We've been asked for a 400 W servo motor by a supplier of indexing axes to a large packaging-machine maker. They face price talks every year and can't redesign the axis around us, so it has to bolt straight on. Think 100,000 motors a year. It runs from their 200 V class drive: 1.3 N m continuous, 3.8 N m peak, 3,000 rpm rated, 6,000 rpm top. It also has to report absolute shaft position. The drive gives 5 V at up to 0.2 A, an RS-485 pair and a 3.6 V battery, so the count of turns must survive a power cut.

The face is fixed: 60 mm square flange, 50 h7 pilot 3 mm high, four M5 screws on a 70 mm circle with 8.5 mm heads on the motor side, and a plain 14 h6 shaft that ends 30 mm in front of the face. The shaft end sees 245 N sideways and 98 N along the axis. Axes sit side by side, so nothing may pass the 60 mm square at the sides or below. Stay within 110 mm behind the mounting face, 55 mm from axis to the top of the plugs, and 1.6 kg. They index hard, so keep rotor inertia under 0.5 kg cm². Air reaches 40 °C, and the motor sits on an aluminium plate of 250 x 250 x 12 mm. It gets washed down: IP65 with cables on, except where the shaft comes out.

Their two cables stay: 6.2 mm with four cores for power, 7 mm screened for signals. Both must unplug and leave from the top towards the shaft, and earth must connect first. We're a small-motor works. Nobody here winds coils by hand, and we have no presses for moulding plastic round loose metal parts.

**Design reasoning**

**What the axis asks of the motor**

1. **Torque.** 400 W at 3,000 rpm (314 rad/s) is 1.27 N m, which the 1.3 N m rating rounds up. The peak is about three times that.

2. **Shaft load.** The bearing centres lie 5.5 and 71 mm behind the mounting face, so 245 N at the shaft end has a 35.5 mm overhang on a 65.5 mm span. The front bearing takes 245 × 101 / 65.5 = 378 N and the rear one 133 N.

**Getting the copper into a 60 mm square**

3. **One coil per tooth.** The stator has twelve teeth facing ten poles. Coils spread over three slots of a four-pole motor would span about 44 × π / 4 = 35 mm and, laid over at 45°, stand some 17 mm out at each end. Ours stand out about 4 mm. The difference adds about 26 mm to a 98 mm body and breaks the 110 mm limit.

4. **Closed sheets, wound by needle.** The core is 114 sheets of 0.35 mm electrical steel, 39.9 mm long. Separate teeth would take more copper, but need joining into a true ring. Closed sheets give a true bore from the die. They cost slot room: a lane stays open for the 1.2 mm needle, and resin fills it later. Each tooth gets 50 turns of 0.5 mm wire.

5. **Current and heat.** Two coils of 0.89 ohm make a phase of 1.8 ohm. I estimate 0.48 N m/A warm, so 2.7 A gives 1.3 N m in the air gap; bearing drag brings the need at the shaft to about 2.8 A. Copper loss is then 3 × 2.8² × 1.8 = 42 W cold, and some 59 W at 121 °C. Filled epoxy carries it to the shell and flange.

**A housing with room for the mounting screws**

6. **Extruded shell between two die-cast brackets.** A single deep casting with 1.5° of draft would lose 61 × tan 1.5° = 1.6 mm along each outside face. The shell's wall behind the corner recesses is only 1.28 mm, so that casting would need milling all round. An extrusion has no draft and brings its tie-screw holes with it.

7. **Recessed corners.** The flats are 38.6 mm wide. The recess leaves about 1.2 mm beside an 8.5 mm screw head. Four M3 × 75 tie screws sit beside the recesses and thread into the flange.

8. **Core location.** The core is 0.03 mm larger than the 56.5 mm bore. The shell is warmed to take it; a pin clocks it and a shoulder stops its rear end, so variation in stack length doesn't move the connections.

**A rotor that goes in with its bearings on**

9. **Stator bore 35.5 mm.** The side load stands still while the shaft turns, so the inner rings must be tight on the shaft. The 35 mm front bearing is therefore pressed on first and passes through the stator. The rotor is 34.5 mm across, leaving a 0.5 mm gap.

10. **Magnets.** Ten 3 mm neodymium segments sit on a steel core. At 6,000 rpm each pulls outwards with 0.0072 × 0.01545 × 628² = 44 N. A 0.3 mm aramid band holds them at about 6 MPa, of the several hundred that aramid in epoxy bears. Fingers on two end rings set their pitch.

11. **Shaft.** It is C45. At the 14 mm section by the shoulder, 245 N × 26.8 mm gives 24 MPa in bending. A notch factor of 3 for the sharp corner makes 72 MPa; C45 bears about 250 MPa in reversed bending.

**Keeping the position sensor still while the shaft grows**

12. **The rear bearing is the fixed one.** A plate clamps its outer ring, and the front outer ring slides against a 60 N wave washer. With the front one fixed, growth between the bearings would enter the 0.6 mm gap between code disc and mask.

13. **Optical disc.** It is trued to 0.003 mm on its hub while turning in the motor's own bearings. At the 13 mm track radius that is 0.013° of error.

**Water out, earth in first**

14. **Seals.** O-rings at both brackets are squeezed 22%, the cover's 25%, and the plug gaskets from 1 to 0.8 mm. A bush in each plug closes on the cable.

15. **Plugs.** Shrouds stand taller than the pins, and two cut corners stop a reversed plug. The earth pin screws into the shell and stands 1.7 mm above the phase pins. The phase and signal pins are sealed into finished mouldings, since we can't mould round metal.

**How the pieces are made**

- Brackets and balance rings: die-cast A380, machined at spigots, seats, faces and holes.
- Shell: sawn from 6063 extrusion, bored, milled, painted.
- Sheets: progressive die; six at each end have wider slots for the insulator's skirts.
- Shaft, rotor core, encoder hub: turned, with the shaft ground between centres.
- Bearing retainer: blanked C45, tapped, hardened.
- Plugs, sockets, holders, cover: moulded in flame-retardant PBT with draft; encoder carrier in PPS.
- Pins: headed brass, plated. Gaskets and bushes: moulded nitrile.
- Bought: 6003 and 6000 sealed bearings, magnets, disc, mask, lamp, sensor, contacts, screws, O-rings, cable. Wire, resin and band tape are bought and applied here.

**Order of assembly**

1. Weld the sheets, fit insulators, liners and terminals, wind, and solder on the connection board.
2. Fit the core from the front into the warm shell.
3. Screw in the earth pin, then bond and screw on the power socket and solder its pins to the board.
4. Pour the resin round a mandrel until it covers the window.
5. Add the front bracket with its washer and O-ring.
6. Build the rotor, press on its front bearing, then the rear bracket with its clamped bearing.
7. Slide this in from behind and tighten the tie screws.
8. Fit carrier, lamp, hub and disc, true the disc, add the board.
9. Plug in the short encoder lead and close the cover.
10. Thread each cable through nut, washer, bush and hood, solder it, and fit the plugs.

For service, the plugs come off by M2 screws and the cover by four M3. The rotor leaves rearwards with both bearings. The potted stator is replaced whole.

**Check against the brief**

- 1.3 N m at 3,000 rpm: to be tested; estimated at 2.8 A.
- 3.8 N m peak: to be tested; estimated at 8.3 A. The power contacts are rated 7 A, so this stays open: their maker must confirm the peaks, or larger ones go in. The drive's current limits have to be asked of the buyer.
- 6,000 rpm: to be tested. Back voltage is 0.51 / √3 × 628 = 185 V cold, which leaves little for torque. How much has to be worked out at the drive's lowest voltage; too little means fewer turns.
- Flange, pilot, shaft: met. M5 holes on 70 mm, pilot 49.99 x 3 mm (h7 allows 49.975 to 50), shaft 13.995 mm (h6 allows 13.989 to 14), 30 mm out. The mounting screws enter through the open corners, because a lug on the rear bracket blocks a straight path for the head.
- Shaft loads: strength met, 72 of about 250 MPa. At 3,000 rpm, with 6 kN taken as its rating, the front bearing lasts (6,000 / 378)³ × 10⁶ / 180,000 = 22,000 h. The rear one also carries 98 + 60 N axially; I estimate 16,000 h.
- 60 mm at sides and below: to be tested. At a nominal 60 mm, tolerance and paint would have no margin, so the sides and underside stand inside the square. The flange keeps 0.3 mm for its casting tolerance. The shell keeps 0.5 mm: 0.2 for the extrusion, 0.05 for paint and the 0.3 × 19.3 / 31.3 = 0.18 mm that its edges swing out if it turns in the 0.3 mm of play round the tie screws make 0.43. The rear bracket keeps 0.5 mm too: 0.3 for casting, 0.05 for paint and 0.15 × 19.2 / 31.3 = 0.09 for its swing make 0.44. The shell is then 1.25 mm thick at the middle of those sides and 1.1 mm outside their tie holes. A casting pad stands 0.2 mm proud on top only.
- Length: met, 98 of 110 mm. Height above axis: met, 49 of 55 mm.
- Mass: met at the 1.4 kg design figure against 1.6 kg, to be weighed.
- Inertia: estimated 0.44 of 0.5 kg cm², of which core 0.14 and magnets 0.17; to be tested.
- Heat at 40 °C: to be tested. I estimate up to 121 °C in the winding on a bare plate, against class 130. If the test uses up those 9 °C, the stack must grow longer.
- IP65: to be tested. The shaft exit has only a 0.3 mm gap.
- Absolute position, turn count and 5 V supply: to be tested; 0.15 of 0.2 A is allowed for. The lit lamp draws 20 mA, so its pulsing on the battery and the battery's life have to be worked out. The buyer must give us the RS-485 protocol.
- Cables: met. The bushes suit 6.2 and 7 mm, and both cables leave the top towards the shaft. Earth first: met with the plug held straight, to be tested with it tilted. When a phase pin meets, the shroud guides the holder's nose over 3.4 mm with 0.25 mm of play, so it can tilt about 4° each way. The farthest phase pin lies 6 mm across and 5.2 mm along from the earth pin, so tilt both ways at once takes (6 + 5.2) × 0.25 / 3.4 = 0.8 mm of the 1.7 mm lead. With a shroud 2 mm lower the nose could tilt about 10°, and about 4° would use up a lead of 0.5 mm.
- Machine winding, no moulding round metal: met.
- 100,000 a year: processes chosen for it; not costed, which must be done before release.

The shell is only 0.9 mm thick between each tie hole and its recess, so the extruder must confirm that wall before the die is cut.

design.py (build123d, millimetres) builds the pieces and their assembly, and ends with product, the parts list, where each made piece names the folder of its shop programs. Its other words: bodies: what moves as one, the first standing still; joins: how the copies of a body hold; joints: a tree, each at 0 in the pose drawn; after: joints that move first; flexible: thin and springy; cables: drawn only; order: each copy with the way it comes from, and how far; show: about six seconds of the product at work; stands: false if it is held, hung or bolted down; mounted: what a wall, door or bench holds; along: threaded on before the wire is fixed; in_place: wound, tied or threaded where it sits; yearly: how many are made in a year; spec: the ratings, loads, sizes and flows of such a product; drives: what moves each axis; tools: tool points with their payload; harnesses: wires and cables with their ends, holds and runs, cut to length. Part 1 of 2:

FILE: design.py
"""AC servo motor, 60 mm square flange, 400 W, 200 V class, with an optical absolute encoder.

Round pieces are built along their z, which points from the shaft to the encoder; their y is up.
Sockets and plugs are built upright, with the cable leaving toward -y.
"""
import math

from build123d import *


# Flange and shaft end: the 60 mm servo frame (pilot 50 h7, M5 on PCD 70, shaft 14 h6 x 30)
FRAME = 60
FLANGE_IN, SHELL_IN = 0.3, 0.5  # how far the sides and underside stand inside the square, for tolerance, paint and play
FLANGE_T = 7
FLANGE_R = 4.5
FLANGE_PARTING = 1.7
PILOT_D = 49.99
PILOT_H = 3
MOUNT_PCD = 70
MOUNT_D = 5.8
MOUNT_SINK = 6.4
GATE_PAD = (8, 1.2, 0.2)  # long, wide, high
GATE_PAD_X = -19.4
SHAFT_HOLE = 17.6
SHAFT_D = 14
SHAFT_OUT = 30
CENTRE_MOUTH = 4.2
CENTRE_D = 2
CENTRE_DEEP = 4.5
TIE_PCD = 62.65
TIE_ANGLE = 58
TIE_SINK = 3.5
TIE_L = 75
LEAD_IN = 0.4
CAST_DRAFT = 1.5
CORE_DRAFT = 4
DRAFT = 1
SINK = 2.24  # ISO 10642: the head across, in diameters
CLEAR = {2: 2.3, 2.5: 2.8, 3: 3.4}  # holes that screws pass

# Body
RECESS = 19.3  # half the width of a flat
RECESS_R = 5.4
EDGE_R = 0.8
SHELL_END = 68
SHELL_L = SHELL_END - FLANGE_T
SHELL_BORE = 56.5
SHELL_TIE_HOLE, REAR_TIE_HOLE = 3.6, 3.3  # as extruded, and drilled
STOP_BORE, STOP_L, STOP_RAMP = 55.5, 2, 1.6  # the shoulder that the core stops on
REAR_W = 59
REAR_RECESS = 19.2
REAR_T = 9
REAR_PARTING = 6.5
REAR_END = SHELL_END + REAR_T
LUG_REACH = (20.6, 28.6)  # the seat of each tie screw stands out into the recess

# Spigots, each with an O-ring
SPIGOT_L = 3
SPIGOT_D = SHELL_BORE - 0.04
GROOVE_FROM = 0.7
CORD, GROOVE_W, SEAL_GAP = 1, 1.3, 0.78  # the gap runs from the floor of the groove to the bore
COVER_CORD, COVER_GROOVE_W, COVER_SEAL_GAP, RIM_L = 1.5, 2, 1.12, 3.7
POCKET_OUT = 25
FRONT_POCKET = (20.4, 3, 6)  # inner radius, rib, depth
REAR_POCKET = (16.4, 2, 6.5)
BOSS_D = 6

# Bearings 6003 and 6000: bore, outside, width, where the rings part
FRONT_BEARING = (17, 35, 10, 22.8)
REAR_BEARING = (10, 26, 8, 15.1)
BALL_TRACK = 0.8  # its depth in the outer ring
FRONT_SEAT_D = FRONT_BEARING[1] + 0.02
FRONT_FLOOR = -1.2
WAVE_OD, WAVE_ID, WAVE_T, WAVE_HIGH = 34.6, 29, 0.4, 1.7
WAVE_PRESS = 0.2
FRONT_BEARING_AT = FRONT_FLOOR + WAVE_HIGH
REAR_BEARING_AT = 67
REAR_FLOOR = REAR_BEARING_AT + REAR_BEARING[2]
REAR_HOLE = 21
RETAINER_NIP = 0.15  # more than the bearing's width strays; 1 kN a screw springs the plate by this much
RETAINER_T = 2
RETAINER_D = 50.5
RETAINER_HOLE = 22.5
RETAINER_PCD = 35
RETAINER_SCREW = 3
DOWEL_D, DOWEL_L, DOWEL_PLAY, DOWEL_HOLE = 2, 14, 0.2, (18.2, 0)  # clocks the retainer in front and the encoder carrier behind

# Stator: 12 teeth, 50 turns each, in star; 0.51 N m/A cold, 0.48 warm, and 1.8 ohm a phase
TEETH = 12
SHEET_T = 0.35
SHEETS = 114
END_SHEETS = 6  # of these, at each end
STACK = SHEETS * SHEET_T
STACK_AT = 15.5
STACK_END = STACK_AT + STACK
CORE_D = SHELL_BORE + 0.03  # light, so that the shell stays elastic in frost; it is bonded and keyed as well
STATOR_BORE = FRONT_BEARING[1] + 0.5  # the rotor goes in and out with both its bearings
STATOR_TURN = 82  # of the tooth that has the keyway
KEY_L, KEY_AT, KEYWAY, KEY_ROOM = 3, 51, (2.1, 1.3), 1.9  # the keyway: wide, deep
TOOTH_W = 4.4
TIP_BACK = 18.4
YOKE_FACE = 25.2
SLOT_BACK = 25.8
SLOT_MOUTH = 2
WELD_NOTCH, WELD_ANGLE = 0.8, 30
LINER = 0.25
SKIRT_T, SKIRT_L, SKIRT_ROOM = 0.8, 2, 0.85
CUFF = 0.4
SADDLE_R = 0.6
CAP_D, CAP_H = 54.8, 3.8
WIRE = 0.5
WIRE_PITCH = 0.566  # the most over grade 2 enamel, IEC 60317
LAYER_PITCH = WIRE_PITCH * math.sin(math.radians(60))  # each layer lies in the grooves of the one beneath
LAYERS = (11, 10, 11, 9, 6, 3)  # turns; the round wires leave a lane of 1.45 for the 1.2 needle, which the resin then fills
COIL_OHMS = 0.89  # of the wire on two teeth
TERMINAL_D, TERMINAL_R, TERMINAL_ANGLE = 0.7, 26.35, 5.5
TERMINAL_FOOT, TERMINAL_TIP, TERMINAL_COLLAR, WRAP_H = 2.4, 1.8, (1.3, 0.3), 1.1
RING_D, RING_HOLE, RING_T = 55, 36.5, 1
RING_AT = STACK_END + CAP_H + WRAP_H + TERMINAL_COLLAR[1]
RING_DRILL = 1
RESIN_FROM, RESIN_TO = 10.7, 64.6
RESIN_STEP_D, RESIN_STEP = RETAINER_PCD + RETAINER_SCREW + 1, 1  # the mandrel's collar leaves room for the tips of the retainer screws
COIL_OUT = YOKE_FACE - LINER
COIL_EYE = (TOOTH_W + 2 * LINER, STACK + 2 * (CUFF + SADDLE_R))

# Rotor: 10 poles, 0.5 running gap
POLES = 10
ROTOR_D = STATOR_BORE - 1
BAND_T = 0.3
MAGNET_T = 3
MAGNET_ARC = 30
YOKE_D = ROTOR_D - 2 * (BAND_T + MAGNET_T)
YOKE_BORE = 20
SEAT_D = YOKE_BORE + 0.03
BALANCE_D, BALANCE_T = ROTOR_D - 2 * BAND_T, 3
FINGER = (2.4, 1.4, 2)  # deep, wide, long
COLLAR_D = 22
NECK_D = 18.6
REAR_COLLAR_D = 14
SHOULDER_AT = -3.2
JOURNAL_TIGHT = 0.004  # k5
STUB_D, HUB_TIGHT = 8, 0.02
STUB_END = 82.6
STUB_TAP = 8

# Encoder
HUB_NOSE_D, HUB_FLANGE_D, HUB_END = 13, 18, 84.4
DISC_D, DISC_HOLE, DISC_T, DISC_AT = 32, 12, 1, 83.2
DISC_ROOM = 0.15  # round the hub's spigot, to true the tracks
TRACK_R = 13
LAMP_ANGLE = 210
LAMP_D, LAMP_H, LAMP_LEAD, LAMP_PITCH, LAMP_LEAD_R = 4.7, 3.8, 0.45, 2.54, 19.5
LAMP_FLANGE_D, LAMP_FLANGE_T, LAMP_TAB = 5.4, 0.3, 1  # TO-46
LAMP_DROP = 0.9  # of its formed leads, under its base
CRADLE_PLAY, CRADLE_WALL, CRADLE_H, CRADLE_END = 0.15, 0.9, 2.4, 1.2
MASK_SIZE, MASK_T, MASK_GAP = 4.4, 0.4, 0.6
SENSOR_SIZE, SENSOR_T = 5, 1.5
MASK_AT = DISC_AT + DISC_T + MASK_GAP
BOARD_AT = MASK_AT + MASK_T + SENSOR_T
BOARD_D, BOARD_HOLE, BOARD_T = 46, 8, 1.6
CARRIER_D, CARRIER_HOLE, CARRIER_T = 43.8, 18, 1.8
NEST_D, CRUSH_RIB_R, CRUSH = CARRIER_D + 0.4, 0.5, 0.04
POST_R, POST_D, POST_ANGLE = 19.2, 5.2, 30
PEG_R, PEG_D, PEG_POST_D, PEG_ANGLE = 19.6, 1.5, 3, 60
COVER_D, COVER_BORE, COVER_WALL, COVER_L = 53, 49, 2, 21
RIM_D = COVER_BORE - 0.15
EAR_PCD, EAR_ANGLE, EAR_D, EAR_T = 59.2, 28, 6.6, 3

# Sockets and plugs
AXIS_H = FRAME / 2
POWER_X, POWER_Y = 6.2, 58.8
BASE = (26.2, 20.4, 3)
PLUG_FLANGE = (24.2, 16, 2.7)
POWER_PLUG = (17.4, 16, 15.2)
PLUG_SLOPE = (8.4, 3.4)  # run and fall of its back
PLUG_WALL = 1.5
PLUG_RIB = (1.6, 1, 1.4)  # over the cable nut
PLUG_SCREWS = (20.6, 10)
SMALL_HEAD = (3.2, 1.6)
POWER_CABLE_D, POWER_CABLE_Z = 6.2, 73
SIGNAL_X, SIGNAL_Y = -8.2, 88
SIGNAL_PLUG = (16.4, 15, 12)
SIGNAL_CABLE_D, SIGNAL_CABLE_X, SIGNAL_CABLE_Z = 7, -10, 68.3
SIGNAL_SCREWS = ((-5.9, -2.9), (5.9, -2.9))
POWER_THREAD, SIGNAL_THREAD, GLAND_PITCH, GLAND_L = 10, 11, 0.75, 4.8  # M10 and M11 x 0.75, cut after moulding
NUT_WALL, NUT_RIB, NUT_RIBS, NUT_RIB_L, NUT_L = 0.8, 0.2, 28, 7, 9.6
NUT_THREAD_L, NUT_THREAD_H, GLAND_RUN_OUT, CABLE_PLAY = 5.5, 0.4, 1.2, 0.1
NUT_GAP, NOSE_END, WASHER_T = 0.3, 7.2, 0.5
BUSH_WALL, BUSH_L, BUSH_NOSE = 0.8, 2.8, 0.8
BUSH_END, BUSH_PRESS = NOSE_END + 0.3, 0.4  # where the gland washer stands, and how far it has driven the bush into its cone
GASKET_T, GASKET_GAP, BEAD = 1, 0.8, 0.8  # free, squeezed to the stops, and the width of its bead
BULGE = 0.4  # room beside a gasket
POWER_MOUTH = (POWER_PLUG[0] - 2 * PLUG_WALL, POWER_PLUG[1] - 2 * PLUG_WALL)
SIGNAL_MOUTH = (SIGNAL_PLUG[0] - 2 * (PLUG_WALL + BULGE), SIGNAL_PLUG[1] - 2 * PLUG_WALL)
TURRET, TURRET_TOP, LID_T = (18, 15), 30, 1.5

# Shrouds and contacts. A holder's nose enters its shroud, one way round only, before any pin is met
SHROUD_WALL, SHROUD_PLAY, NOSE_PLAY, FINE_DRAFT = 0.85, 0.15, 0.1, 0.6
POWER_FLOOR, POWER_SHROUD, POWER_KEY = 2.4, 9.2, 2.4  # heights over the socket's underside, and the cut of two corners
SIGNAL_FLOOR, SIGNAL_SHROUD, SIGNAL_KEY = 2.3, 5.9, 1.4
POWER_NOSE, SIGNAL_NOSE = POWER_SHROUD - POWER_FLOOR + NOSE_PLAY, SIGNAL_SHROUD - SIGNAL_FLOOR + NOSE_PLAY
HOLDER_T = 1
PIN_D, PIN_PITCH, PIN_TOP, PIN_FOOT, PIN_COLLAR = 1, 4, 5.8, -7.8, (1.6, 0.4)
SOLDER_GAP = 0.1  # between a phase pin and its pad; the pin's point leads over 0.2 more
PIN_Y = RING_AT + RING_T + SOLDER_GAP + PIN_D / 2 - POWER_Y
PHASE_PINS = [((k - 1) * PIN_PITCH, PIN_Y) for k in range(3)]
EARTH_PIN = (2, -1.8)
EARTH_HEX, EARTH_HEX_H, EARTH_THREAD_L, EARTH_LEAD = 3, 1.5, 3.4, 1.7  # the lead outlasts the tilt that the shroud allows
WINDOW = (2 * PIN_PITCH + 3.4, 3.4)
WINDOW_AT = (-POWER_X, POWER_Y + PIN_Y)
NECK_L = 1.5  # of the socket, in the window
SOCKET_SCREWS, SOCKET_SEAT = ((-10.1, 0), (10.1, 0)), (4.2, 1.7)
CONTACT_D, CONTACT_L, EARTH_CONTACT_L, CONTACT_FLOOR = 1.6, 10.6, 8.8, 0.8
BARREL_L, BARREL_DOWN = 2.6, 0.9
BARB, BARB_L, BARB_AT = 0.04, 0.5, 2.4  # how deep a contact's barb bites, its length and its place
CONTACT_FLOAT = 0.08  # round a pin in its funnel, and round a contact in its cell, where it rocks on its barb to meet the pin
BARRIER, BARRIER_Y, BARRIER_H = (1.4, 5.4), 2.5, 4.4
HOLDER_POCKET, HOLDER_POCKET_AT = (4.4, 3.2), (-2.2, -2)
SIGNAL_PIN_D, SIGNAL_PITCH, SIGNAL_ROWS, SIGNAL_PIN_Y = 0.6, 2, 1.8, 2.6
SIGNAL_PIN_FOOT, SIGNAL_PIN_TOP, SIGNAL_PIN_COLLAR = -2.8, 5, (1.1, 0.4)
SIGNAL_PINS = [((k - (count - 1) / 2) * SIGNAL_PITCH, SIGNAL_PIN_Y + side * SIGNAL_ROWS / 2) for count, side in ((5, 1), (4, -1)) for k in range(count)]
SIGNAL_BAY = (SIGNAL_MOUTH[0], 6.8)
SIGNAL_CONTACT_D, SIGNAL_CONTACT_L, SIGNAL_CONTACT_FLOOR = 1.2, 4.5, 0.6
SEALANT = 0.02  # epoxy round each pin
INSERT_D = 3
SOCKET_WALL = 1.5
LEAD_SOCKET = (-10.2, 3)  # on the encoder board
SIGNALS = [("+5V", 2, "red", 0.15), ("GND", 7, "black", 0.15), ("MR", 3, "blue", 0.03), ("MRR", 8, "violet", 0.03),
           ("BAT", 4, "orange", 0.01), ("SHIELD", 9, "grey", 0)]  # net, contact, colour, amps
STANDING = (Align.CENTER, Align.CENTER, Align.MIN)


def polar(radius, degrees):
    return radius * math.cos(math.radians(degrees)), radius * math.sin(math.radians(degrees))


def circle_of(radius, count, first):
    return [polar(radius, first + k * 360 / count) for k in range(count)]


MOUNT_HOLES = circle_of(MOUNT_PCD / 2, 4, 45)
TIE_HOLES = circle_of(TIE_PCD / 2, 4, TIE_ANGLE)
EAR_HOLES = circle_of(EAR_PCD / 2, 4, EAR_ANGLE)
POST_HOLES = circle_of(POST_R, 3, POST_ANGLE)
RETAINER_HOLES = circle_of(RETAINER_PCD / 2, 3, POST_ANGLE + 60)
PEGS = circle_of(PEG_R, 2, PEG_ANGLE)
TERMINALS = [polar(TERMINAL_R, side * TERMINAL_ANGLE) for side in (-1, 1)]
KEY_X = polar(CORE_D / 2, STATOR_TURN)[0]
SHELL_TAPS = [(-POWER_X - x, POWER_Y + y) for x, y in (*SOCKET_SCREWS, EARTH_PIN)]
BLIND_TAP = 6.8
TAP_RELIEF = (2.4, 0.9)  # across and deep, for the run-out of the earth pin's thread


def half_section(*points):
    """The section of a round piece from (radius, z) corners."""
    with BuildSketch(Plane.XZ) as section:
        with BuildLine():
            Polyline(*points, close=True)
        make_face()
    return section.sketch


def spigot_section(d, seat, bore, root, way, length=SPIGOT_L, groove=GROOVE_W, gap=SEAL_GAP):
    """A spigot that centres in a seat, with its O-ring groove and lead-in."""
    r, floor, past = d / 2, seat / 2 - gap, GROOVE_FROM + groove
    steps = [(bore / 2, 0), (r, 0), (r, GROOVE_FROM), (floor, GROOVE_FROM), (floor, past), (r, past),
             (r, length - LEAD_IN), (r - LEAD_IN, length), (bore / 2, length)]
    return half_section(*[(x, root + way * z) for x, z in steps])


def body_outline(width, recess, rise=0):
    """A square whose corners make way for the M5 mounting screws and their key. Its top can stand higher by a rise."""
    with BuildSketch() as outline:
        Rectangle(width, 2 * recess)
        with Locations((0, rise / 2)):
            Rectangle(2 * recess, width + rise)
        fillet([v for v in outline.vertices() if max(abs(v.X), abs(v.Y)) < width / 2 - 1], RECESS_R)
        fillet([v for v in outline.vertices() if max(abs(v.X), abs(v.Y)) > width / 2 - 0.1], EDGE_R)
    return outline.sketch


def pockets(inner, rib, depth, bosses=()):
    """Six cored sectors between ribs, from z = 0 up; they pass round the screw bosses."""
    with BuildPart() as cores:
        with BuildSketch() as sectors:
            Circle(POCKET_OUT)
            Circle(inner, mode=Mode.SUBTRACT)
            with PolarLocations(POCKET_OUT, 6):
                Rectangle(POCKET_OUT, rib, mode=Mode.SUBTRACT)
            fillet(sectors.vertices(), 1.5)
        extrude(amount=depth, taper=CORE_DRAFT)
        fillet(cores.edges().group_by(Axis.Z)[-1], 0.6)
        if bosses:
            with BuildSketch():
                with Locations(*bosses):
                    Circle(BOSS_D / 2)
            extrude(amount=depth, taper=-CORE_DRAFT, mode=Mode.SUBTRACT)
    return cores.part


def front_pockets():
    return Pos(Z=FLANGE_T + SPIGOT_L) * Rot(X=180) * pockets(*FRONT_POCKET)


def rear_pockets():
    bosses = circle_of(POST_R, 3, 0) + circle_of(RETAINER_PCD / 2, 3, 60)
    return Pos(Z=-SPIGOT_L / 2) * Rot(Z=POST_ANGLE) * pockets(*REAR_POCKET, bosses)


def make_front_bracket():
    rear = FLANGE_T + SPIGOT_L
    with BuildPart() as bracket:
        with BuildSketch(Plane.XY.offset(FLANGE_PARTING)) as flange:
            with Locations((0, FLANGE_IN / 2)):
                RectangleRounded(FRAME - 2 * FLANGE_IN, FRAME - FLANGE_IN, FLANGE_R)
        extrude(amount=FLANGE_T - FLANGE_PARTING, taper=CAST_DRAFT)
        extrude(flange.sketch, amount=-FLANGE_PARTING, taper=CAST_DRAFT)
        with BuildSketch(Plane.XZ.offset(-FRAME / 2 - GATE_PAD[2])):
            with Locations((GATE_PAD_X, FLANGE_PARTING)):
                SlotOverall(*GATE_PAD[:2])
        extrude(amount=1)
        Cylinder(PILOT_D / 2, PILOT_H, align=(Align.CENTER, Align.CENTER, Align.MAX))
        chamfer(bracket.edges().group_by(Axis.Z)[0], LEAD_IN)
        revolve(spigot_section(SPIGOT_D, SHELL_BORE, 0, FLANGE_T, 1), Axis.Z)
        seat = FRONT_SEAT_D / 2
        revolve(half_section((0, -PILOT_H), (SHAFT_HOLE / 2, -PILOT_H), (SHAFT_HOLE / 2, FRONT_FLOOR), (seat, FRONT_FLOOR),
                             (seat, rear - LEAD_IN), (seat + LEAD_IN, rear), (0, rear)), Axis.Z, mode=Mode.SUBTRACT)
        add(front_pockets(), mode=Mode.SUBTRACT)
        with Locations(*[Plane((x, y, 0), z_dir=(0, 0, -1)) for x, y in MOUNT_HOLES]):
            CounterSinkHole(MOUNT_D / 2, MOUNT_SINK / 2, counter_sink_angle=90)
        with Locations(*[Plane((x, y, 0), z_dir=(0, 0, -1)) for x, y in TIE_HOLES]):
            CounterSinkHole(1.5, TIE_SINK / 2, counter_sink_angle=90)
    return bracket.part


def stop_outline():
    """(radius, z) over the shoulder in the shell. The core's rear end stops on it, so the stack's length doesn't move the connection board."""
    r, z = SHELL_BORE / 2, STACK_END - FLANGE_T
    return [(r, z), (STOP_BORE / 2, z), (STOP_BORE / 2, z + STOP_L), (r, z + STOP_L + STOP_RAMP)]


def make_shell():
    with BuildPart() as shell:
        extrude(body_outline(FRAME - 2 * SHELL_IN, RECESS, SHELL_IN), amount=SHELL_L)
        Hole(SHELL_BORE / 2)
        chamfer([e for e in shell.edges().filter_by(GeomType.CIRCLE) if e.radius > RECESS], LEAD_IN)
        revolve(half_section(*stop_outline()), Axis.Z)
        with Locations(*TIE_HOLES):
            Hole(SHELL_TIE_HOLE / 2)
        with BuildSketch(Plane.XZ.offset(-FRAME / 2)):  # window for the phase pins, three M2 holes and the key's
            with Locations((WINDOW_AT[0], WINDOW_AT[1] - FLANGE_T)):
                SlotOverall(*WINDOW)
            with Locations(*[(x, z - FLANGE_T) for x, z in SHELL_TAPS]):
                Circle(1)
            with Locations((KEY_X, KEY_AT - FLANGE_T)):
                Circle(DOWEL_D / 2)
        extrude(amount=FRAME / 4, mode=Mode.SUBTRACT)
        with Locations(Plane((SHELL_TAPS[-1][0], FRAME / 2, SHELL_TAPS[-1][1] - FLANGE_T), z_dir=(0, 1, 0))):
            Hole(TAP_RELIEF[0] / 2, TAP_RELIEF[1])
    return shell.part


def rear_plate(stock=0):
    """The outside of the rear bracket, drafted both ways from its parting line."""
    with BuildPart() as plate:
        outline = Pos(Z=REAR_PARTING) * body_outline(REAR_W, REAR_RECESS)
        extrude(outline, amount=-REAR_PARTING - stock, taper=CAST_DRAFT)
        extrude(outline, amount=REAR_T + stock - REAR_PARTING, taper=CAST_DRAFT)
        with BuildSketch(Plane.XY.offset(REAR_PARTING)):
            with PolarLocations(0, 4):
                with Locations(LUG_REACH):
                    RectangleRounded(7, 10, EDGE_R, align=Align.MAX)
        extrude(amount=REAR_T + stock - REAR_PARTING, taper=CAST_DRAFT)
    return plate.part


def make_rear_bracket():
    seat, mouth, floor = REAR_BEARING[1] / 2, REAR_BEARING_AT + RETAINER_NIP - SHELL_END, REAR_FLOOR - SHELL_END
    with BuildPart() as bracket:
        add(rear_plate())
        revolve(spigot_section(SPIGOT_D, SHELL_BORE, 0, 0, -1), Axis.Z)
        revolve(spigot_section(RIM_D, COVER_BORE, NEST_D, REAR_T, 1, RIM_L, COVER_GROOVE_W, COVER_SEAL_GAP), Axis.Z)
        chamfer(bracket.edges().group_by(Axis.Z)[-1].sort_by(SortBy.RADIUS)[0], LEAD_IN)
        revolve(half_section((0, -SPIGOT_L), (POCKET_OUT + 0.6, -SPIGOT_L), (POCKET_OUT + 0.4, mouth), (seat + LEAD_IN, mouth),
                             (seat, mouth + LEAD_IN), (seat, floor), (REAR_HOLE / 2, floor), (REAR_HOLE / 2, REAR_T), (0, REAR_T)),
                Axis.Z, mode=Mode.SUBTRACT)
        add(rear_pockets(), mode=Mode.SUBTRACT)
        with Locations((0, 0, REAR_T)):
            with Locations(*TIE_HOLES):
                Hole(REAR_TIE_HOLE / 2)
            with Locations(*RETAINER_HOLES):
                CounterSinkHole(CLEAR[RETAINER_SCREW] / 2, SINK * RETAINER_SCREW / 2, counter_sink_angle=90)
            with Locations(*EAR_HOLES):
                Hole(1.5, BLIND_TAP)
            with Locations(*POST_HOLES):
                Hole(1.25, BLIND_TAP)
            with Locations(DOWEL_HOLE):
                Hole(DOWEL_D / 2)
    return bracket.part


def make_retainer():
    """A spring plate that clamps the outer ring of the rear bearing; its rim stops on the bracket."""
    with BuildPart() as retainer:
        with BuildSketch():
            Circle(RETAINER_D / 2)
            Circle(RETAINER_HOLE / 2, mode=Mode.SUBTRACT)
        extrude(amount=RETAINER_T)
        with Locations(*RETAINER_HOLES):
            Hole(RETAINER_SCREW / 2)
        with Locations(DOWEL_HOLE):
            Hole((DOWEL_D + DOWEL_PLAY) / 2)
    return retainer.part


def make_dowel(length):
    with BuildPart() as dowel:
        Cylinder(DOWEL_D / 2, length, align=STANDING)
        chamfer(dowel.edges().filter_by(GeomType.CIRCLE), 0.2)
    return dowel.part


def slot_corners(inset=0, start=STATOR_BORE / 2 - 1, tips=True):
    """The corners of a slot that lies on +x, from one side of its mouth round to the other."""
    cos, sin = polar(1, 180 / TEETH)
    mouth, tip, side, yoke, back = SLOT_MOUTH / 2 - inset, TIP_BACK + inset, TOOTH_W / 2 + inset, YOKE_FACE - inset, SLOT_BACK - inset
    half = [(start, -mouth), ((tip - mouth * sin) / cos, -mouth)] if tips else []
    half += [(x * cos + side * sin, side * cos - x * sin) for x in (tip if tips else start, yoke)]
    half += [(back, (back * cos - yoke) / sin)]
    return half + [(x, -y) for x, y in reversed(half)]


def slotted_ring(outside, slot):
    with BuildSketch() as face:
        Circle(outside / 2)
        Circle(STATOR_BORE / 2, mode=Mode.SUBTRACT)
        with PolarLocations(0, TEETH, 180 / TEETH):
            Polygon(*slot, align=None, mode=Mode.SUBTRACT)
    return face.sketch


def core_sheet(slot):
    with BuildPart() as sheet:
        with BuildSketch():
            add(slotted_ring(CORE_D, slot))
            with PolarLocations(CORE_D / 2, 4, WELD_ANGLE):
                Circle(WELD_NOTCH, mode=Mode.SUBTRACT)
            with Locations((CORE_D / 2, 0)):
                Rectangle(KEYWAY[0], 2 * KEYWAY[1], rotation=-STATOR_TURN, mode=Mode.SUBTRACT)
        extrude(amount=SHEET_T)
    return sheet.part


def make_lamination():
    return core_sheet(slot_corners())


def make_end_lamination():
    """Its wider slots take the skirts of the insulator."""
    return core_sheet(slot_corners(-SKIRT_ROOM, tips=False))


def liner_face(inset):
    """What one face of a slot liner encloses. Its lips line the slot's mouth."""
    with BuildSketch() as face:
        corners = slot_corners(inset, STATOR_BORE / 2)
        with BuildLine():
            FilletPolyline(*corners, radius=LINER)
            Line(corners[-1], corners[0])
        make_face()
        Polygon(*corners, align=None, mode=Mode.INTERSECT)
    return face.sketch


def make_slot_liner():
    with BuildPart() as liner:
        with BuildSketch():
            add(liner_face(0))
            add(liner_face(LINER), mode=Mode.SUBTRACT)
        extrude(amount=STACK / 2 + CUFF, both=True)
    return liner.part


def coil_formers():
    """A saddle on each tooth, between its inner cheek and the outer wall."""
    with BuildPart() as formers:
        with BuildSketch(Plane.XY.offset(CUFF)):
            Circle(CAP_D / 2)
            with Locations((CORE_D / 2, 0)):
                Circle(KEY_ROOM, mode=Mode.SUBTRACT)
        extrude(amount=CAP_H - CUFF, taper=FINE_DRAFT)
        with BuildSketch(Plane.XY.offset(CUFF)):
            RegularPolygon(YOKE_FACE, TEETH, major_radius=False, rotation=180 / TEETH)
        extrude(amount=CAP_H - CUFF, taper=-FINE_DRAFT, mode=Mode.SUBTRACT)
        with BuildSketch(Plane.XY.offset(CUFF)):
            add(slotted_ring(CAP_D, slot_corners()))
            RegularPolygon(TIP_BACK + LINER, TEETH, major_radius=False, rotation=180 / TEETH, mode=Mode.INTERSECT)
        extrude(amount=CAP_H - CUFF, taper=FINE_DRAFT)
        for k in range(TEETH):
            with BuildSketch(Plane.YZ.rotated((0, 0, k * 360 / TEETH)).offset(TIP_BACK - 0.2)):
                with Locations((0, CUFF)):
                    SlotOverall(TOOTH_W, 2 * SADDLE_R)
                    Rectangle(TOOTH_W, SADDLE_R, align=(Align.CENTER, Align.MAX), mode=Mode.SUBTRACT)
        extrude(amount=YOKE_FACE - TIP_BACK + 0.4)
    return formers.part


def make_insulator():
    """One ring caps all the teeth. Its skirts locate it, and lap behind the liners: 2.7 mm from wire to steel along that joint."""
    with BuildPart() as insulator:
        with BuildSketch():
            add(slotted_ring(CAP_D, slot_corners()))
            add(slotted_ring(CAP_D, slot_corners(-SKIRT_T, tips=False)), mode=Mode.SUBTRACT)
        extrude(amount=-SKIRT_L)
        with BuildSketch():
            add(slotted_ring(CAP_D, slot_corners()))
            with Locations((CORE_D / 2, 0)):
                Circle(KEY_ROOM, mode=Mode.SUBTRACT)
        extrude(amount=CUFF)
        add(coil_formers())
        with PolarLocations(0, TEETH // 2, -180 / TEETH):
            with Locations(*[(x, y, CAP_H) for x, y in TERMINALS]):
                Hole(TERMINAL_D / 2 + SEALANT, TERMINAL_FOOT)
    return insulator.part


def pin_outline(d, foot, top, collar):
    """(radius, z) round a pointed pin whose collar ends at z = 0."""
    r, rim, under = d / 2, collar[0] / 2, -collar[1]
    return [(0, foot), (0.6 * r, foot), (r, foot + r), (r, under), (rim, under), (rim, 0), (r, 0), (r, top - r), (0.6 * r, top), (0, top)]


TERMINAL_OUTLINE = pin_outline(TERMINAL_D, -TERMINAL_COLLAR[1] - WRAP_H - TERMINAL_FOOT, TERMINAL_TIP, TERMINAL_COLLAR)
PHASE_PIN_OUTLINE = pin_outline(PIN_D, PIN_FOOT + NECK_L, PIN_TOP + NECK_L, PIN_COLLAR)
SIGNAL_PIN_OUTLINE = pin_outline(SIGNAL_PIN_D, SIGNAL_PIN_FOOT, SIGNAL_PIN_TOP, SIGNAL_PIN_COLLAR)


def collared_pin(outline):
    with BuildPart() as pin:
        revolve(half_section(*outline), Axis.Z)
    return pin.part


def make_coil_terminal():
    """Bonded in the insulator. The needle wraps a coil's end round it, and the connection board stops on its collar."""
    return collared_pin(TERMINAL_OUTLINE)


def wound_block():
    """The room that a coil takes: its layers on two teeth, the crossover between them, and both ends on their terminals."""
    with BuildPart() as block:
        for side, terminal in zip((-1, 1), TERMINALS):
            tooth = Plane.YZ.rotated((0, 0, side * 180 / TEETH))
            for layer, turns in enumerate(LAYERS):
                build, crossing = WIRE_PITCH + layer * LAYER_PITCH, layer * (WIRE_PITCH - LAYER_PITCH)
                with BuildSketch(tooth.offset(COIL_OUT - layer % 2 * WIRE_PITCH / 2)):
                    with Locations((0, crossing / 2)):  # the layers cross each other at the rear end
                        RectangleRounded(COIL_EYE[0] + 2 * build, COIL_EYE[1] + 2 * build + crossing, SADDLE_R + build)
                extrude(amount=-turns * WIRE_PITCH)
            wrap = Vector(*terminal, STACK / 2 + CAP_H + WRAP_H / 2)
            lead = tooth.from_local_coords((-side * TOOTH_W / 2, STACK / 2 + CAP_H - WIRE, COIL_OUT - 1.6)) - wrap
            with Locations(wrap):
                Cylinder(TERMINAL_D / 2 + WIRE, 2 * WIRE)
            with Locations(Plane(wrap, z_dir=lead)):
                Cylinder(WIRE / 2, lead.length, align=STANDING)
        with Locations(Plane((COIL_OUT - WIRE, 0, STACK / 2 + 1.2), z_dir=(0, 1, 0))):
            Cylinder(WIRE / 2, 4)
    return block.part


def make_coil():
    """Needle-wound with one wire on two neighbouring teeth, in opposite senses."""
    with BuildPart() as coil:
        add(wound_block())
        for side in (-1, 1):
            tooth = Plane.YZ.rotated((0, 0, side * 180 / TEETH))
            with BuildSketch(tooth):
                RectangleRounded(*COIL_EYE, SADDLE_R)
            extrude(amount=COIL_OUT, mode=Mode.SUBTRACT)
            chamfer(coil.faces().filter_by(tooth).sort_by(Axis(tooth.location))[-1].inner_wires()[0].edges(), LINER)
        with Locations(*TERMINALS):
            Hole(TERMINAL_D / 2)
    return coil.part


def make_connection_board():
    """Joins the six coils in star and leads the phases to their pins. 0.8 mm of resin lie between it and the end turns."""
    with BuildPart() as board:
        with BuildSketch():
            Circle(RING_D / 2)
            Circle(RING_HOLE / 2, mode=Mode.SUBTRACT)
            with PolarLocations(CORE_D / 2, 1, STATOR_TURN):
                Circle(KEY_ROOM, mode=Mode.SUBTRACT)
            with Locations(*TERMINAL_SPOTS):
                Circle(RING_DRILL / 2, mode=Mode.SUBTRACT)
        extrude(amount=RING_T)
    return board.part


def make_encapsulation():
    """Filled epoxy, poured under vacuum round a mandrel. It fills the lanes between the coils, and its level covers the shell's window."""
    slot, block, formers, terminal, pin = liner_face(LINER), wound_block(), coil_formers(), make_coil_terminal(), make_phase_pin()
    bore, wall = STATOR_BORE / 2, SHELL_BORE / 2 - 0.02
    with BuildPart() as resin:
        revolve(half_section((bore, RESIN_FROM), (wall, RESIN_FROM), (wall, STACK_AT - CUFF), (bore, STACK_AT - CUFF)), Axis.Z)
        revolve(half_section((bore, STACK_END + CUFF), (STOP_BORE / 2 - 0.02, STACK_END + CUFF),
                             *[(r - 0.02, z + FLANGE_T) for r, z in stop_outline()[2:]], (wall, RESIN_TO), (bore, RESIN_TO)), Axis.Z)
        with Locations((0, 0, RESIN_TO)):
            Hole(RESIN_STEP_D / 2, RESIN_STEP)
        with BuildSketch(Plane.XZ.offset(NECK_L - FRAME / 2)):
            with Locations(WINDOW_AT):
                SlotOverall(WINDOW[0] - 0.04, WINDOW[1] - 0.04)
        extrude(amount=(FRAME - RING_D) / 2 + 1)
        with BuildSketch(Plane.XY.offset(STACK_AT - CUFF)):
            with PolarLocations(0, TEETH, STATOR_TURN + 180 / TEETH):
                add(slot)
        extrude(amount=STACK + 2 * CUFF)
        add([place * formers for place in INSULATOR_PLACES], mode=Mode.SUBTRACT)
        add([place * block for place in COIL_PLACES], mode=Mode.SUBTRACT)
        add([*[Pos(x, y, RING_AT) * terminal for x, y in TERMINAL_SPOTS], *[AXIS.inverse() * place * pin for place in PHASE_PLACES]], mode=Mode.SUBTRACT)
        add(Pos(Z=RING_AT) * ring(RING_D, RING_HOLE, RING_T), mode=Mode.SUBTRACT)
        with Locations(*[Plane((x, FRAME / 2, z), z_dir=(0, 1, 0)) for x, z in SHELL_TAPS]):
            Hole(1, EARTH_THREAD_L)
    return resin.part


def shaft_steps():
    """Diameter and end of each step, from the output end."""
    return [(SHAFT_D - 0.005, SHOULDER_AT), (FRONT_BEARING[0] + JOURNAL_TIGHT, FRONT_BEARING_AT + FRONT_BEARING[2]),
            (COLLAR_D, STACK_AT - BALANCE_T), (SEAT_D, STACK_END + BALANCE_T + LEAD_IN), (NECK_D, REAR_BEARING_AT - 1),
            (REAR_COLLAR_D, REAR_BEARING_AT), (REAR_BEARING[0] + JOURNAL_TIGHT, REAR_FLOOR - 0.3), (STUB_D + HUB_TIGHT, STUB_END)]


def shaft_outline():
    """(radius, z) along the shaft, with a lead-in on the outer corner of each step."""
    steps = shaft_steps()
    points = [(steps[0][0] / 2 - LEAD_IN, -SHAFT_OUT), (steps[0][0] / 2, LEAD_IN - SHAFT_OUT)]
    for (d, z), (following, _) in zip(steps, steps[1:] + [(0, 0)]):
        a, b = d / 2, following / 2
        points += [(a, z), (b - LEAD_IN, z), (b, z + LEAD_IN)] if b > a else [(a, z - LEAD_IN), (a - LEAD_IN, z), (b, z)]
    return points


def make_shaft():
    with BuildPart() as shaft:
        revolve(half_section((0, -SHAFT_OUT), *shaft_outline()), Axis.Z)
        with Locations(Plane((0, 0, -SHAFT_OUT), z_dir=(0, 0, -1))):  # centre hole DIN 332 A2
            CounterSinkHole(CENTRE_D / 2, CENTRE_MOUTH / 2, CENTRE_DEEP, counter_sink_angle=60)
        with Locations((0, 0, STUB_END)):  # centre hole with M3
            CounterSinkHole(1.5, CENTRE_MOUTH / 2, STUB_TAP + 1, counter_sink_angle=60)
    return shaft.part


def ring(outside, bore, length, lead_in=0):
    with BuildPart() as part:
        with BuildSketch():
            Circle(outside / 2)
            Circle(bore / 2, mode=Mode.SUBTRACT)
        extrude(amount=length)
        if lead_in:
            chamfer(part.edges().filter_by(GeomType.CIRCLE), lead_in)
    return part.part


def make_rotor_core():
    return ring(YOKE_D, YOKE_BORE, STACK, LEAD_IN)


def finger_ring(narrow, wide):
    """Its fingers set the pitch of the magnets, which in turn key it. The bore runs from narrow to wide."""
    r, mouth = BALANCE_D / 2, YOKE_BORE / 2 + LEAD_IN
    with BuildPart() as part:
        revolve(half_section((mouth, 0), (r, 0), (r - BALANCE_T * math.tan(math.radians(CAST_DRAFT)), BALANCE_T), (mouth, BALANCE_T),
                             (wide / 2, BALANCE_T - mouth + wide / 2), (narrow / 2, mouth - narrow / 2)), Axis.Z)
        with BuildSketch(Plane.XY.offset(BALANCE_T)):
            with PolarLocations((YOKE_D + MAGNET_T) / 2, POLES, 180 / POLES):
                RectangleRounded(*FINGER[:2], 0.3)
        extrude(amount=FINGER[2], taper=CORE_DRAFT)
    return part.part


def make_balance_ring():
    return finger_ring(YOKE_BORE, YOKE_BORE)


def make_magnet():
    """Bonded between the fingers of the balance rings, and magnetised on the finished rotor."""
    inner, outer = YOKE_D / 2, YOKE_D / 2 + MAGNET_T
    with BuildPart() as magnet:
        revolve(half_section((inner + 0.05, 0), (outer, 0), (outer, STACK), (inner + 0.05, STACK)), Axis.Z, MAGNET_ARC)
    return magnet.part


def make_magnet_band():
    return ring(ROTOR_D, BALANCE_D, STACK + 2 * BALANCE_T)


def make_inner_ring(bearing):
    with BuildPart() as inner:
        add(ring(bearing[3], bearing[0], bearing[2], 0.3))
        with Locations((0, 0, bearing[2] / 2)):
            Torus(bearing[3] / 2, BALL_TRACK)
    return inner.part


def make_outer_ring(bearing):
    with BuildPart() as outer:
        add(ring(bearing[1], bearing[3] + 0.1, bearing[2], 0.3))
        with Locations((0, 0, bearing[2] / 2)):
            Torus(bearing[3] / 2, BALL_TRACK + 0.05, mode=Mode.SUBTRACT)
    return outer.part


def make_wave_washer():
    def wave(radius):
        swing = (WAVE_HIGH + WAVE_PRESS - WAVE_T) / 2
        return Edge.make_spline([(*polar(radius, a), swing + polar(swing, 3 * a)[0]) for a in range(0, 360, 10)], periodic=True)

    with BuildPart() as washer:
        extrude(Face.make_surface_from_curves(wave(WAVE_ID / 2), wave(WAVE_OD / 2)), amount=WAVE_T, dir=(0, 0, 1))
    return washer.part


def make_o_ring(seat, cord):
    with BuildPart() as o_ring:
        Torus((seat - cord) / 2, cord / 2)
    return o_ring.part


def hub_outline():
    """(radius, z) over the outside of the hub, from the bearing to the screw."""
    seat, end, spigot = DISC_AT - REAR_FLOOR, HUB_END - REAR_FLOOR, DISC_HOLE / 2 - DISC_ROOM
    return [(HUB_NOSE_D / 2, 0), (HUB_NOSE_D / 2, seat - 1.5), (HUB_FLANGE_D / 2, seat - 1.5), (HUB_FLANGE_D / 2, seat),
            (spigot, seat), (spigot, end - 0.3), (spigot - 0.3, end)]


def make_encoder_hub():
    """Carries the disc. It is pressed on the shaft, and its screw draws it against the inner ring of the rear bearing."""
    floor = STUB_END + 0.3 - REAR_FLOOR
    with BuildPart() as hub:
        revolve(half_section(*hub_outline(), (CLEAR[3] / 2, HUB_END - REAR_FLOOR), (CLEAR[3] / 2, floor), (STUB_D / 2, floor),
                             (STUB_D / 2, LEAD_IN), (STUB_D / 2 + LEAD_IN, 0)), Axis.Z)
    return hub.part


def make_code_disc():
    """Laid on the fitted hub in UV adhesive, pushed true to 0.003 under a camera as the shaft turns in its bearings, then cured."""
    return ring(DISC_D, DISC_HOLE, DISC_T)


def make_encoder_carrier():
    """A floor that crush ribs centre and the dowel clocks, with the lamp's cradle, three posts for the board and two pegs that locate it."""
    with BuildPart() as carrier:
        with BuildSketch():
            Circle(CARRIER_D / 2)
            with PolarLocations(NEST_D / 2 + CRUSH - CRUSH_RIB_R, 3, POST_ANGLE):
                Circle(CRUSH_RIB_R)
            with Locations(DOWEL_HOLE):
                SlotCenterToCenter(0.4, DOWEL_D + 0.06, mode=Mode.SUBTRACT)
        extrude(amount=CARRIER_T)
        with BuildSketch(Plane.XY.offset(CARRIER_T)):
            with Locations(*POST_HOLES):
                Circle(POST_D / 2)
            with Locations(*PEGS):
                Circle(PEG_POST_D / 2)
        extrude(amount=BOARD_AT - REAR_END - CARRIER_T, taper=DRAFT)
        with Locations(*[(x, y, BOARD_AT - REAR_END) for x, y in PEGS]):
            Cylinder(PEG_D / 2 - 0.03, BOARD_T + 0.3, align=STANDING)
        chamfer(carrier.edges().group_by(Axis.Z)[-1], 0.3)
        with BuildSketch(Plane.XY.offset(CARRIER_T)):
            with PolarLocations(TRACK_R, 1, LAMP_ANGLE):  # the cradle takes a TO-46 flange, and is open to its tab
                Circle(LAMP_FLANGE_D / 2 + CRADLE_PLAY + CRADLE_WALL)
                Circle(LAMP_FLANGE_D / 2 + CRADLE_PLAY, mode=Mode.SUBTRACT)
                with Locations((CRADLE_END, 0)):
                    Rectangle(LAMP_FLANGE_D, 2 * LAMP_FLANGE_D, align=(Align.MIN, Align.CENTER), mode=Mode.SUBTRACT)
        extrude(amount=CRADLE_H)
        with BuildSketch(Plane.XY.offset(CARRIER_T)):  # a trough for the leads; its floor keeps them off the bracket
            with PolarLocations((TRACK_R + LAMP_LEAD_R) / 2, 1, LAMP_ANGLE):
                RectangleRounded(LAMP_LEAD_R - TRACK_R + 1.2, LAMP_PITCH + 1.2, 0.4)
        extrude(amount=-LAMP_DROP - 0.1, taper=DRAFT, mode=Mode.SUBTRACT)
        Hole(CARRIER_HOLE / 2)
        with BuildSketch():
            with Locations(*POST_HOLES):
                Circle(CLEAR[2.5] / 2 + 0.1)
        extrude(amount=BOARD_AT - REAR_END, taper=0.6, mode=Mode.SUBTRACT)
    return carrier.part


def make_lamp():
    """Infrared diode with a lens, in a TO-46 can; its leads leave the base and pass round the disc into the board."""
    with BuildPart() as lamp:
        Cylinder(LAMP_D / 2, LAMP_H, align=STANDING)
        fillet(lamp.edges().group_by(Axis.Z)[-1], 1.4)
        with BuildSketch():
            Circle(LAMP_FLANGE_D / 2)
            with PolarLocations(LAMP_FLANGE_D / 2, 1, 45):
                Rectangle(2 * LAMP_TAB, LAMP_TAB)
        extrude(amount=LAMP_FLANGE_T)
        for side in (-1, 1):
            with Locations((0, side * LAMP_PITCH / 2, -LAMP_DROP)):
                Box(LAMP_LEAD, LAMP_LEAD, LAMP_DROP, align=STANDING)
                Box(LAMP_LEAD_R - TRACK_R, LAMP_LEAD, LAMP_LEAD, align=(Align.MIN, Align.CENTER, Align.MIN))
            with Locations((LAMP_LEAD_R - TRACK_R, side * LAMP_PITCH / 2, -LAMP_DROP)):
                Box(LAMP_LEAD, LAMP_LEAD, BOARD_AT + BOARD_T + 0.6 + LAMP_DROP - REAR_END - CARRIER_T, align=STANDING)
    return lamp.part


def chip(size, height):
    with BuildPart() as part:
        Box(size, size, height, align=STANDING)
    return part.part


def make_mask():
    return chip(MASK_SIZE, MASK_T)


def make_light_sensor():
    return chip(SENSOR_SIZE, SENSOR_T)


def make_encoder_board():
    with BuildPart() as board:
        with BuildSketch():
            Circle(BOARD_D / 2)
            Circle(BOARD_HOLE / 2, mode=Mode.SUBTRACT)
            with Locations(*POST_HOLES):
                Circle(1.35, mode=Mode.SUBTRACT)
            with Locations(*PEGS):
                Circle(PEG_D / 2, mode=Mode.SUBTRACT)
            with PolarLocations(LAMP_LEAD_R, 1, LAMP_ANGLE):
                with GridLocations(0, LAMP_PITCH, 1, 2):
                    Circle(0.4, mode=Mode.SUBTRACT)
        extrude(amount=BOARD_T)
    return board.part


def cover_room():
    """The inside of the cover: a plain seat for the O-ring, then draft."""
    r, top = COVER_BORE / 2, COVER_L - COVER_WALL
    with BuildPart() as room:
        revolve(half_section((0, 0), (r + LEAD_IN, 0), (r, LEAD_IN), (r, RIM_L),
                             (r - (top - RIM_L) * math.tan(math.radians(DRAFT)), top), (0, top)), Axis.Z)
        fillet(room.edges().group_by(Axis.Z)[-1], 0.8)
    return room.part


TURRET_PLANE = Plane((-SIGNAL_X, TURRET_TOP, SIGNAL_Y - REAR_END), x_dir=(-1, 0, 0), z_dir=(0, 1, 0))


def make_encoder_cover():
    with BuildPart() as cover:
        with BuildSketch():
            Circle(COVER_D / 2)
        extrude(amount=COVER_L, taper=DRAFT)
        fillet(cover.edges().group_by(Axis.Z)[-1], 2)
        with BuildSketch():
            with PolarLocations(EAR_PCD / 2 - 3, 4, EAR_ANGLE):
                SlotCenterToCenter(6, EAR_D)
            with Locations(*EAR_HOLES):
                Circle(CLEAR[3] / 2, mode=Mode.SUBTRACT)
        extrude(amount=EAR_T)
        with BuildSketch(TURRET_PLANE):
            RectangleRounded(*TURRET, 1.5)
        extrude(amount=-14, taper=-DRAFT)
        with BuildSketch(TURRET_PLANE) as shaft:
            Rectangle(TURRET[0] - 2 * SOCKET_WALL, TURRET[1] - 2 * SOCKET_WALL)
            for x, y in SIGNAL_SCREWS:
                with Locations((x + math.copysign(2, x), y - 2)):
                    Rectangle(9.4, 9.4, mode=Mode.SUBTRACT)
            fillet(shaft.vertices(), 1)
        extrude(amount=-14, taper=DRAFT, mode=Mode.SUBTRACT)
        with BuildSketch(TURRET_PLANE):
            with Locations(*SIGNAL_SCREWS):
                Circle(INSERT_D / 2)
        extrude(amount=-4.4, mode=Mode.SUBTRACT)
        add(cover_room(), mode=Mode.SUBTRACT)
    return cover.part


def keyed_outline(bay, key, play=0):
    """The inside of the shroud that fills a plug's bay, or with play the holder's nose. Its two front corners are cut."""
    inset = SHROUD_PLAY + SHROUD_WALL + play
    with BuildSketch() as outline:
        Rectangle(bay[0] - 2 * inset, bay[1] - 2 * inset)
        chamfer(outline.vertices().group_by(Axis.Y)[0], key)
        fillet(outline.vertices(), 0.7 - play)
    return outline.sketch


def shroud(bay, foot, top):
    with BuildPart() as wall:
        with BuildSketch(Plane.XY.offset(foot)):
            RectangleRounded(bay[0] - 2 * SHROUD_PLAY, bay[1] - 2 * SHROUD_PLAY, 0.9)
        extrude(amount=top - foot, taper=FINE_DRAFT)
    return wall.part


def shroud_room(bay, key, floor, top):
    """The inside of a shroud, with a funnel at its mouth."""
    with BuildPart() as room:
        extrude(Pos(Z=floor) * keyed_outline(bay, key), amount=top - floor - LEAD_IN, taper=-FINE_DRAFT)
        extrude(room.faces().sort_by(Axis.Z)[-1], amount=LEAD_IN, taper=-45)
    return room.part


def make_encoder_socket():
    """Lid of the cover's turret; nine pins stand in its shroud."""
    with BuildPart() as socket:
        with BuildSketch():
            RectangleRounded(*TURRET, 1.5)
        extrude(amount=LID_T)
        add(Pos(Y=SIGNAL_PIN_Y) * shroud(SIGNAL_BAY, LID_T, SIGNAL_SHROUD))
        add(Pos(Y=SIGNAL_PIN_Y) * shroud_room(SIGNAL_BAY, SIGNAL_KEY, SIGNAL_FLOOR, SIGNAL_SHROUD), mode=Mode.SUBTRACT)
        with BuildSketch(Plane.XY.offset(LID_T)):  # stops for the plug
            RectangleRounded(*TURRET, 1.5)
            Rectangle(SIGNAL_MOUTH[0] + 2 * (BEAD + BULGE), TURRET[1], mode=Mode.SUBTRACT)
        extrude(amount=GASKET_GAP)
        with Locations(*SIGNAL_SCREWS):
            Hole(CLEAR[2] / 2)
        with Locations(*SIGNAL_PINS):
            Hole(SIGNAL_PIN_D / 2 + SEALANT)
    return socket.part


def make_signal_pin():
    """Its collar stops under the socket."""
    return collared_pin(SIGNAL_PIN_OUTLINE)


def barbed_section(d, length):
    r, crest = d / 2, BARB_AT + BARB_L
    return half_section((0, 0), (r, 0), (r, BARB_AT), (r + CONTACT_FLOAT + BARB, crest), (r, crest), (r, length), (0, length))

def make_signal_contact():
    with BuildPart() as contact:
        revolve(barbed_section(SIGNAL_CONTACT_D, SIGNAL_CONTACT_L), Axis.Z)
        Hole(SIGNAL_PIN_D / 2 - 0.01, SIGNAL_CONTACT_L - 1.6)
    return contact.part


def make_power_socket():
    """Bonded to the shell over its whole underside. Its neck locates it in the window, lines that, and ends in the stator's resin."""
    with BuildPart() as socket:
        with BuildSketch():
            RectangleRounded(*BASE[:2], 0.6)
        extrude(amount=BASE[2], taper=DRAFT)
        fillet(socket.edges().group_by(Axis.Z)[-1], 0.3)
        add(shroud(POWER_MOUTH, BASE[2], POWER_SHROUD))
        add(shroud_room(POWER_MOUTH, POWER_KEY, POWER_FLOOR, POWER_SHROUD), mode=Mode.SUBTRACT)
        with BuildSketch():
            with Locations((0, PIN_Y)):
                SlotOverall(WINDOW[0] - 0.14, WINDOW[1] - 0.14)
        extrude(amount=-NECK_L)
        chamfer(socket.edges().group_by(Axis.Z)[0], 0.3)
        with Locations(*PHASE_PINS):
            Hole(PIN_D / 2 + SEALANT)
        with Locations(Plane((*EARTH_PIN, 0), z_dir=(0, 0, -1))):
            CounterBoreHole(PIN_D / 2 + 0.1, EARTH_HEX / 2 + 0.4, EARTH_HEX_H + 0.1)
        with Locations((0, 0, BASE[2])):
            with GridLocations(*PLUG_SCREWS, 2, 2):
                Hole(INSERT_D / 2)
            with Locations(*SOCKET_SCREWS):
                CounterBoreHole(CLEAR[2] / 2, SOCKET_SEAT[0] / 2, SOCKET_SEAT[1])
    return socket.part


def make_phase_pin():
    """Its collar stops under the socket's neck; its foot passes over a pad of the connection board."""
    return collared_pin(PHASE_PIN_OUTLINE)


def make_earth_pin():
    """Screws into the shell, and stands higher than the phase pins so that it meets first."""
    with BuildPart() as pin:
        with BuildSketch():
            RegularPolygon(EARTH_HEX / 2, 6, major_radius=False)
        extrude(amount=EARTH_HEX_H)
        Cylinder(PIN_D / 2, PIN_TOP + EARTH_LEAD, align=STANDING)
        Cylinder(1, EARTH_THREAD_L, align=(Align.CENTER, Align.CENTER, Align.MAX))
        chamfer(pin.edges().group_by(Axis.Z)[-1] + pin.edges().group_by(Axis.Z)[0], 0.2)
    return pin.part


def angled_contact(length):
    with BuildPart() as contact:
        revolve(barbed_section(CONTACT_D, length), Axis.Z)
        with BuildSketch(Plane.XZ):
            with Locations((0, length - BARREL_DOWN)):
                Circle(0.7)
        extrude(amount=BARREL_L)
        Hole(PIN_D / 2 - 0.01, 4.4)
    return contact.part


def make_power_contact():
    return angled_contact(CONTACT_L)


def make_earth_contact():
    """Shorter, so that the phase wires pass over it."""
    return angled_contact(EARTH_CONTACT_L)


def power_hood(inset):
    """The hood of the power plug, or with its wall as the inset, the room in it."""
    width, length, height = POWER_PLUG
    run, fall = PLUG_SLOPE
    with BuildPart() as hood:
        with BuildSketch():
            Rectangle(width - 2 * inset, length - 2 * inset)
        extrude(amount=height - inset, taper=DRAFT)
        split(bisect_by=Plane((0, length / 2 - run, height), z_dir=(0, fall, run)).offset(-inset), keep=Keep.BOTTOM)
        fillet([e for e in hood.edges() if e.bounding_box().min.Z > 1 and abs(e.center().X) > 1], 2.3 - inset)
        if not inset:
            fillet([e for face in hood.faces().sort_by(Axis.Y)[::len(hood.faces()) - 1] for e in face.edges() if e.center().Z > 1], 0.5)
    return hood.part


def gland_outline(thread):
    """(radius, z) from the end of the thread that a cable nut screws onto, over the plain nose."""
    r, nose = thread / 2, thread / 2 - NUT_THREAD_H - 0.08
    return [(r, GLAND_L - 0.3), (nose, GLAND_L + 0.2), (nose, NOSE_END)]


def gland_section(thread):
    return half_section((0, -1), (thread / 2, -1), *gland_outline(thread), (0, NOSE_END))


def gland_bore(cable):
    """The way of the cable, which opens by a cone into the seat of the bush."""
    r, seat, cone = cable / 2 + CABLE_PLAY, cable / 2 + BUSH_WALL, BUSH_END - BUSH_L + BUSH_PRESS
    return half_section((0, -PLUG_WALL - 0.4), (r, -PLUG_WALL - 0.4), (r + 0.08, cone - BUSH_NOSE), (seat, cone), (seat + 0.03, NOSE_END), (0, NOSE_END))


def holder_ribs(width, middle, ledge, top):
    """Two ribs in a hood that its contact holder stops on"""
    with BuildPart() as ribs:
        with BuildSketch(Plane.XY.offset(ledge)):
            with Locations((-width / 2, middle), (width / 2, middle)):
                Rectangle(1.4, 1)
        extrude(amount=top - ledge, taper=-FINE_DRAFT)
    return ribs.part


def make_power_plug():
    with BuildPart() as plug:
        add(power_hood(0))
        with BuildSketch():
            RectangleRounded(*PLUG_FLANGE[:2], 0.8)
        extrude(amount=PLUG_FLANGE[2], taper=DRAFT)
        with BuildSketch():  # feet beside the gasket, which take the screws' force
            RectangleRounded(*PLUG_FLANGE[:2], 0.8)
            Rectangle(POWER_MOUTH[0] + 2 * (BEAD + BULGE), PLUG_FLANGE[1], mode=Mode.SUBTRACT)
        extrude(amount=-GASKET_GAP)
        with Locations((0, -POWER_PLUG[1] / 2, POWER_PLUG[2] - 0.3)):
            Box(*PLUG_RIB, align=(Align.CENTER, Align.MIN, Align.MAX))
        revolve(POWER_GLAND * gland_section(POWER_THREAD), Axis(POWER_GLAND))
        revolve(POWER_GLAND * gland_bore(POWER_CABLE_D), Axis(POWER_GLAND), mode=Mode.SUBTRACT)
        add(power_hood(PLUG_WALL), mode=Mode.SUBTRACT)
        add(holder_ribs(POWER_MOUTH[0], 0, POWER_SHROUD + 2 * NOSE_PLAY + HOLDER_T - BASE[2] - GASKET_GAP, POWER_PLUG[2] - PLUG_WALL))
        with GridLocations(*PLUG_SCREWS, 2, 2):
            Hole(1.1)
        with BuildSketch(Plane.XY.offset(POWER_PLUG[2])):
            with Locations((0, -2.2)):
                Circle(1.2)
            with Locations((0, -5.6)):
                RectangleRounded(9, 2, 0.5)
        extrude(amount=-0.2, mode=Mode.SUBTRACT)
    return plug.part


def hood_mouth(size, screws):
    """The opening of a plug, which passes round its screw columns."""
    with BuildSketch() as mouth:
        RectangleRounded(*size, 0.6)
        for x, y in screws:
            with Locations((x + math.copysign(2, x), y)):
                SlotCenterToCenter(4, 4.1, mode=Mode.SUBTRACT)
    return mouth.sketch


def signal_room():
    with BuildPart() as room:
        extrude(hood_mouth(SIGNAL_MOUTH, SIGNAL_SCREWS), amount=SIGNAL_PLUG[2] - PLUG_WALL, taper=0.6)
    return room.part


def make_encoder_plug():
    height, ledge = SIGNAL_PLUG[2], SIGNAL_SHROUD + 2 * NOSE_PLAY + HOLDER_T - LID_T - GASKET_GAP
    with BuildPart() as plug:
        with BuildSketch():
            RectangleRounded(*SIGNAL_PLUG[:2], 1.5)
        extrude(amount=height, taper=DRAFT)
        fillet(plug.edges().group_by(Axis.Z)[-1], 0.6)
        revolve(SIGNAL_GLAND * gland_section(SIGNAL_THREAD), Axis(SIGNAL_GLAND))
        revolve(SIGNAL_GLAND * gland_bore(SIGNAL_CABLE_D), Axis(SIGNAL_GLAND), mode=Mode.SUBTRACT)
        add(signal_room(), mode=Mode.SUBTRACT)
        add(holder_ribs(SIGNAL_MOUTH[0], SIGNAL_PIN_Y, ledge, height - 1))
        with BuildSketch():
            with Locations(*SIGNAL_SCREWS):
                Circle(1.2)
        extrude(amount=height, taper=0.6, mode=Mode.SUBTRACT)
    return plug.part


def holder(bay, key, length):
    """A keyed nose with a lead-in, under a flange that fills the plug's bay."""
    with BuildPart() as body:
        extrude(keyed_outline(bay, key, NOSE_PLAY), amount=length, taper=-FINE_DRAFT)
        chamfer(body.edges().group_by(Axis.Z)[0], LEAD_IN)
        with BuildSketch(Plane.XY.offset(length)):
            RectangleRounded(bay[0] - 0.32, bay[1] - 0.32, 0.8)
        extrude(amount=HOLDER_T, taper=DRAFT)
    return body.part


def contact_cells(places, pin, contact, floor, top):
    """The seats of the contacts, each over a funnel for its pin."""
    r, seat = pin / 2 + CONTACT_FLOAT, contact / 2 + CONTACT_FLOAT
    with BuildPart() as cell:
        revolve(half_section((0, 0), (r + floor / 2, 0), (r, floor / 2), (r, floor), (seat, floor), (seat, top), (0, top)), Axis.Z)
    return [Pos(place) * cell.part for place in places]


def make_power_contact_holder():
    """The live contacts lie behind a floor. Its barriers stand 1 mm past their tops and barrels: 3 mm of creepage or more."""
    top = POWER_NOSE + HOLDER_T
    with BuildPart() as body:
        add(holder(POWER_MOUTH, POWER_KEY, POWER_NOSE))
        with BuildSketch(Plane.XY.offset(top)):
            with Locations((0, BARRIER_Y)):
                with GridLocations(PIN_PITCH, 0, 2, 1):
                    RectangleRounded(*BARRIER, 0.4)
        extrude(amount=BARRIER_H, taper=DRAFT)
        with BuildSketch(Plane.XY.offset(top)):
            with Locations(HOLDER_POCKET_AT):
                RectangleRounded(*HOLDER_POCKET, 1)
        extrude(amount=SOCKET_WALL - top, taper=DRAFT, mode=Mode.SUBTRACT)
        add(contact_cells([*PHASE_PINS, EARTH_PIN], PIN_D, CONTACT_D, CONTACT_FLOOR, top), mode=Mode.SUBTRACT)
    return body.part


def make_signal_contact_holder():
    with BuildPart() as body:
        add(Pos(Y=SIGNAL_PIN_Y) * holder(SIGNAL_BAY, SIGNAL_KEY, SIGNAL_NOSE))
        add(contact_cells(SIGNAL_PINS, SIGNAL_PIN_D, SIGNAL_CONTACT_D, SIGNAL_CONTACT_FLOOR, SIGNAL_NOSE + HOLDER_T), mode=Mode.SUBTRACT)
    return body.part
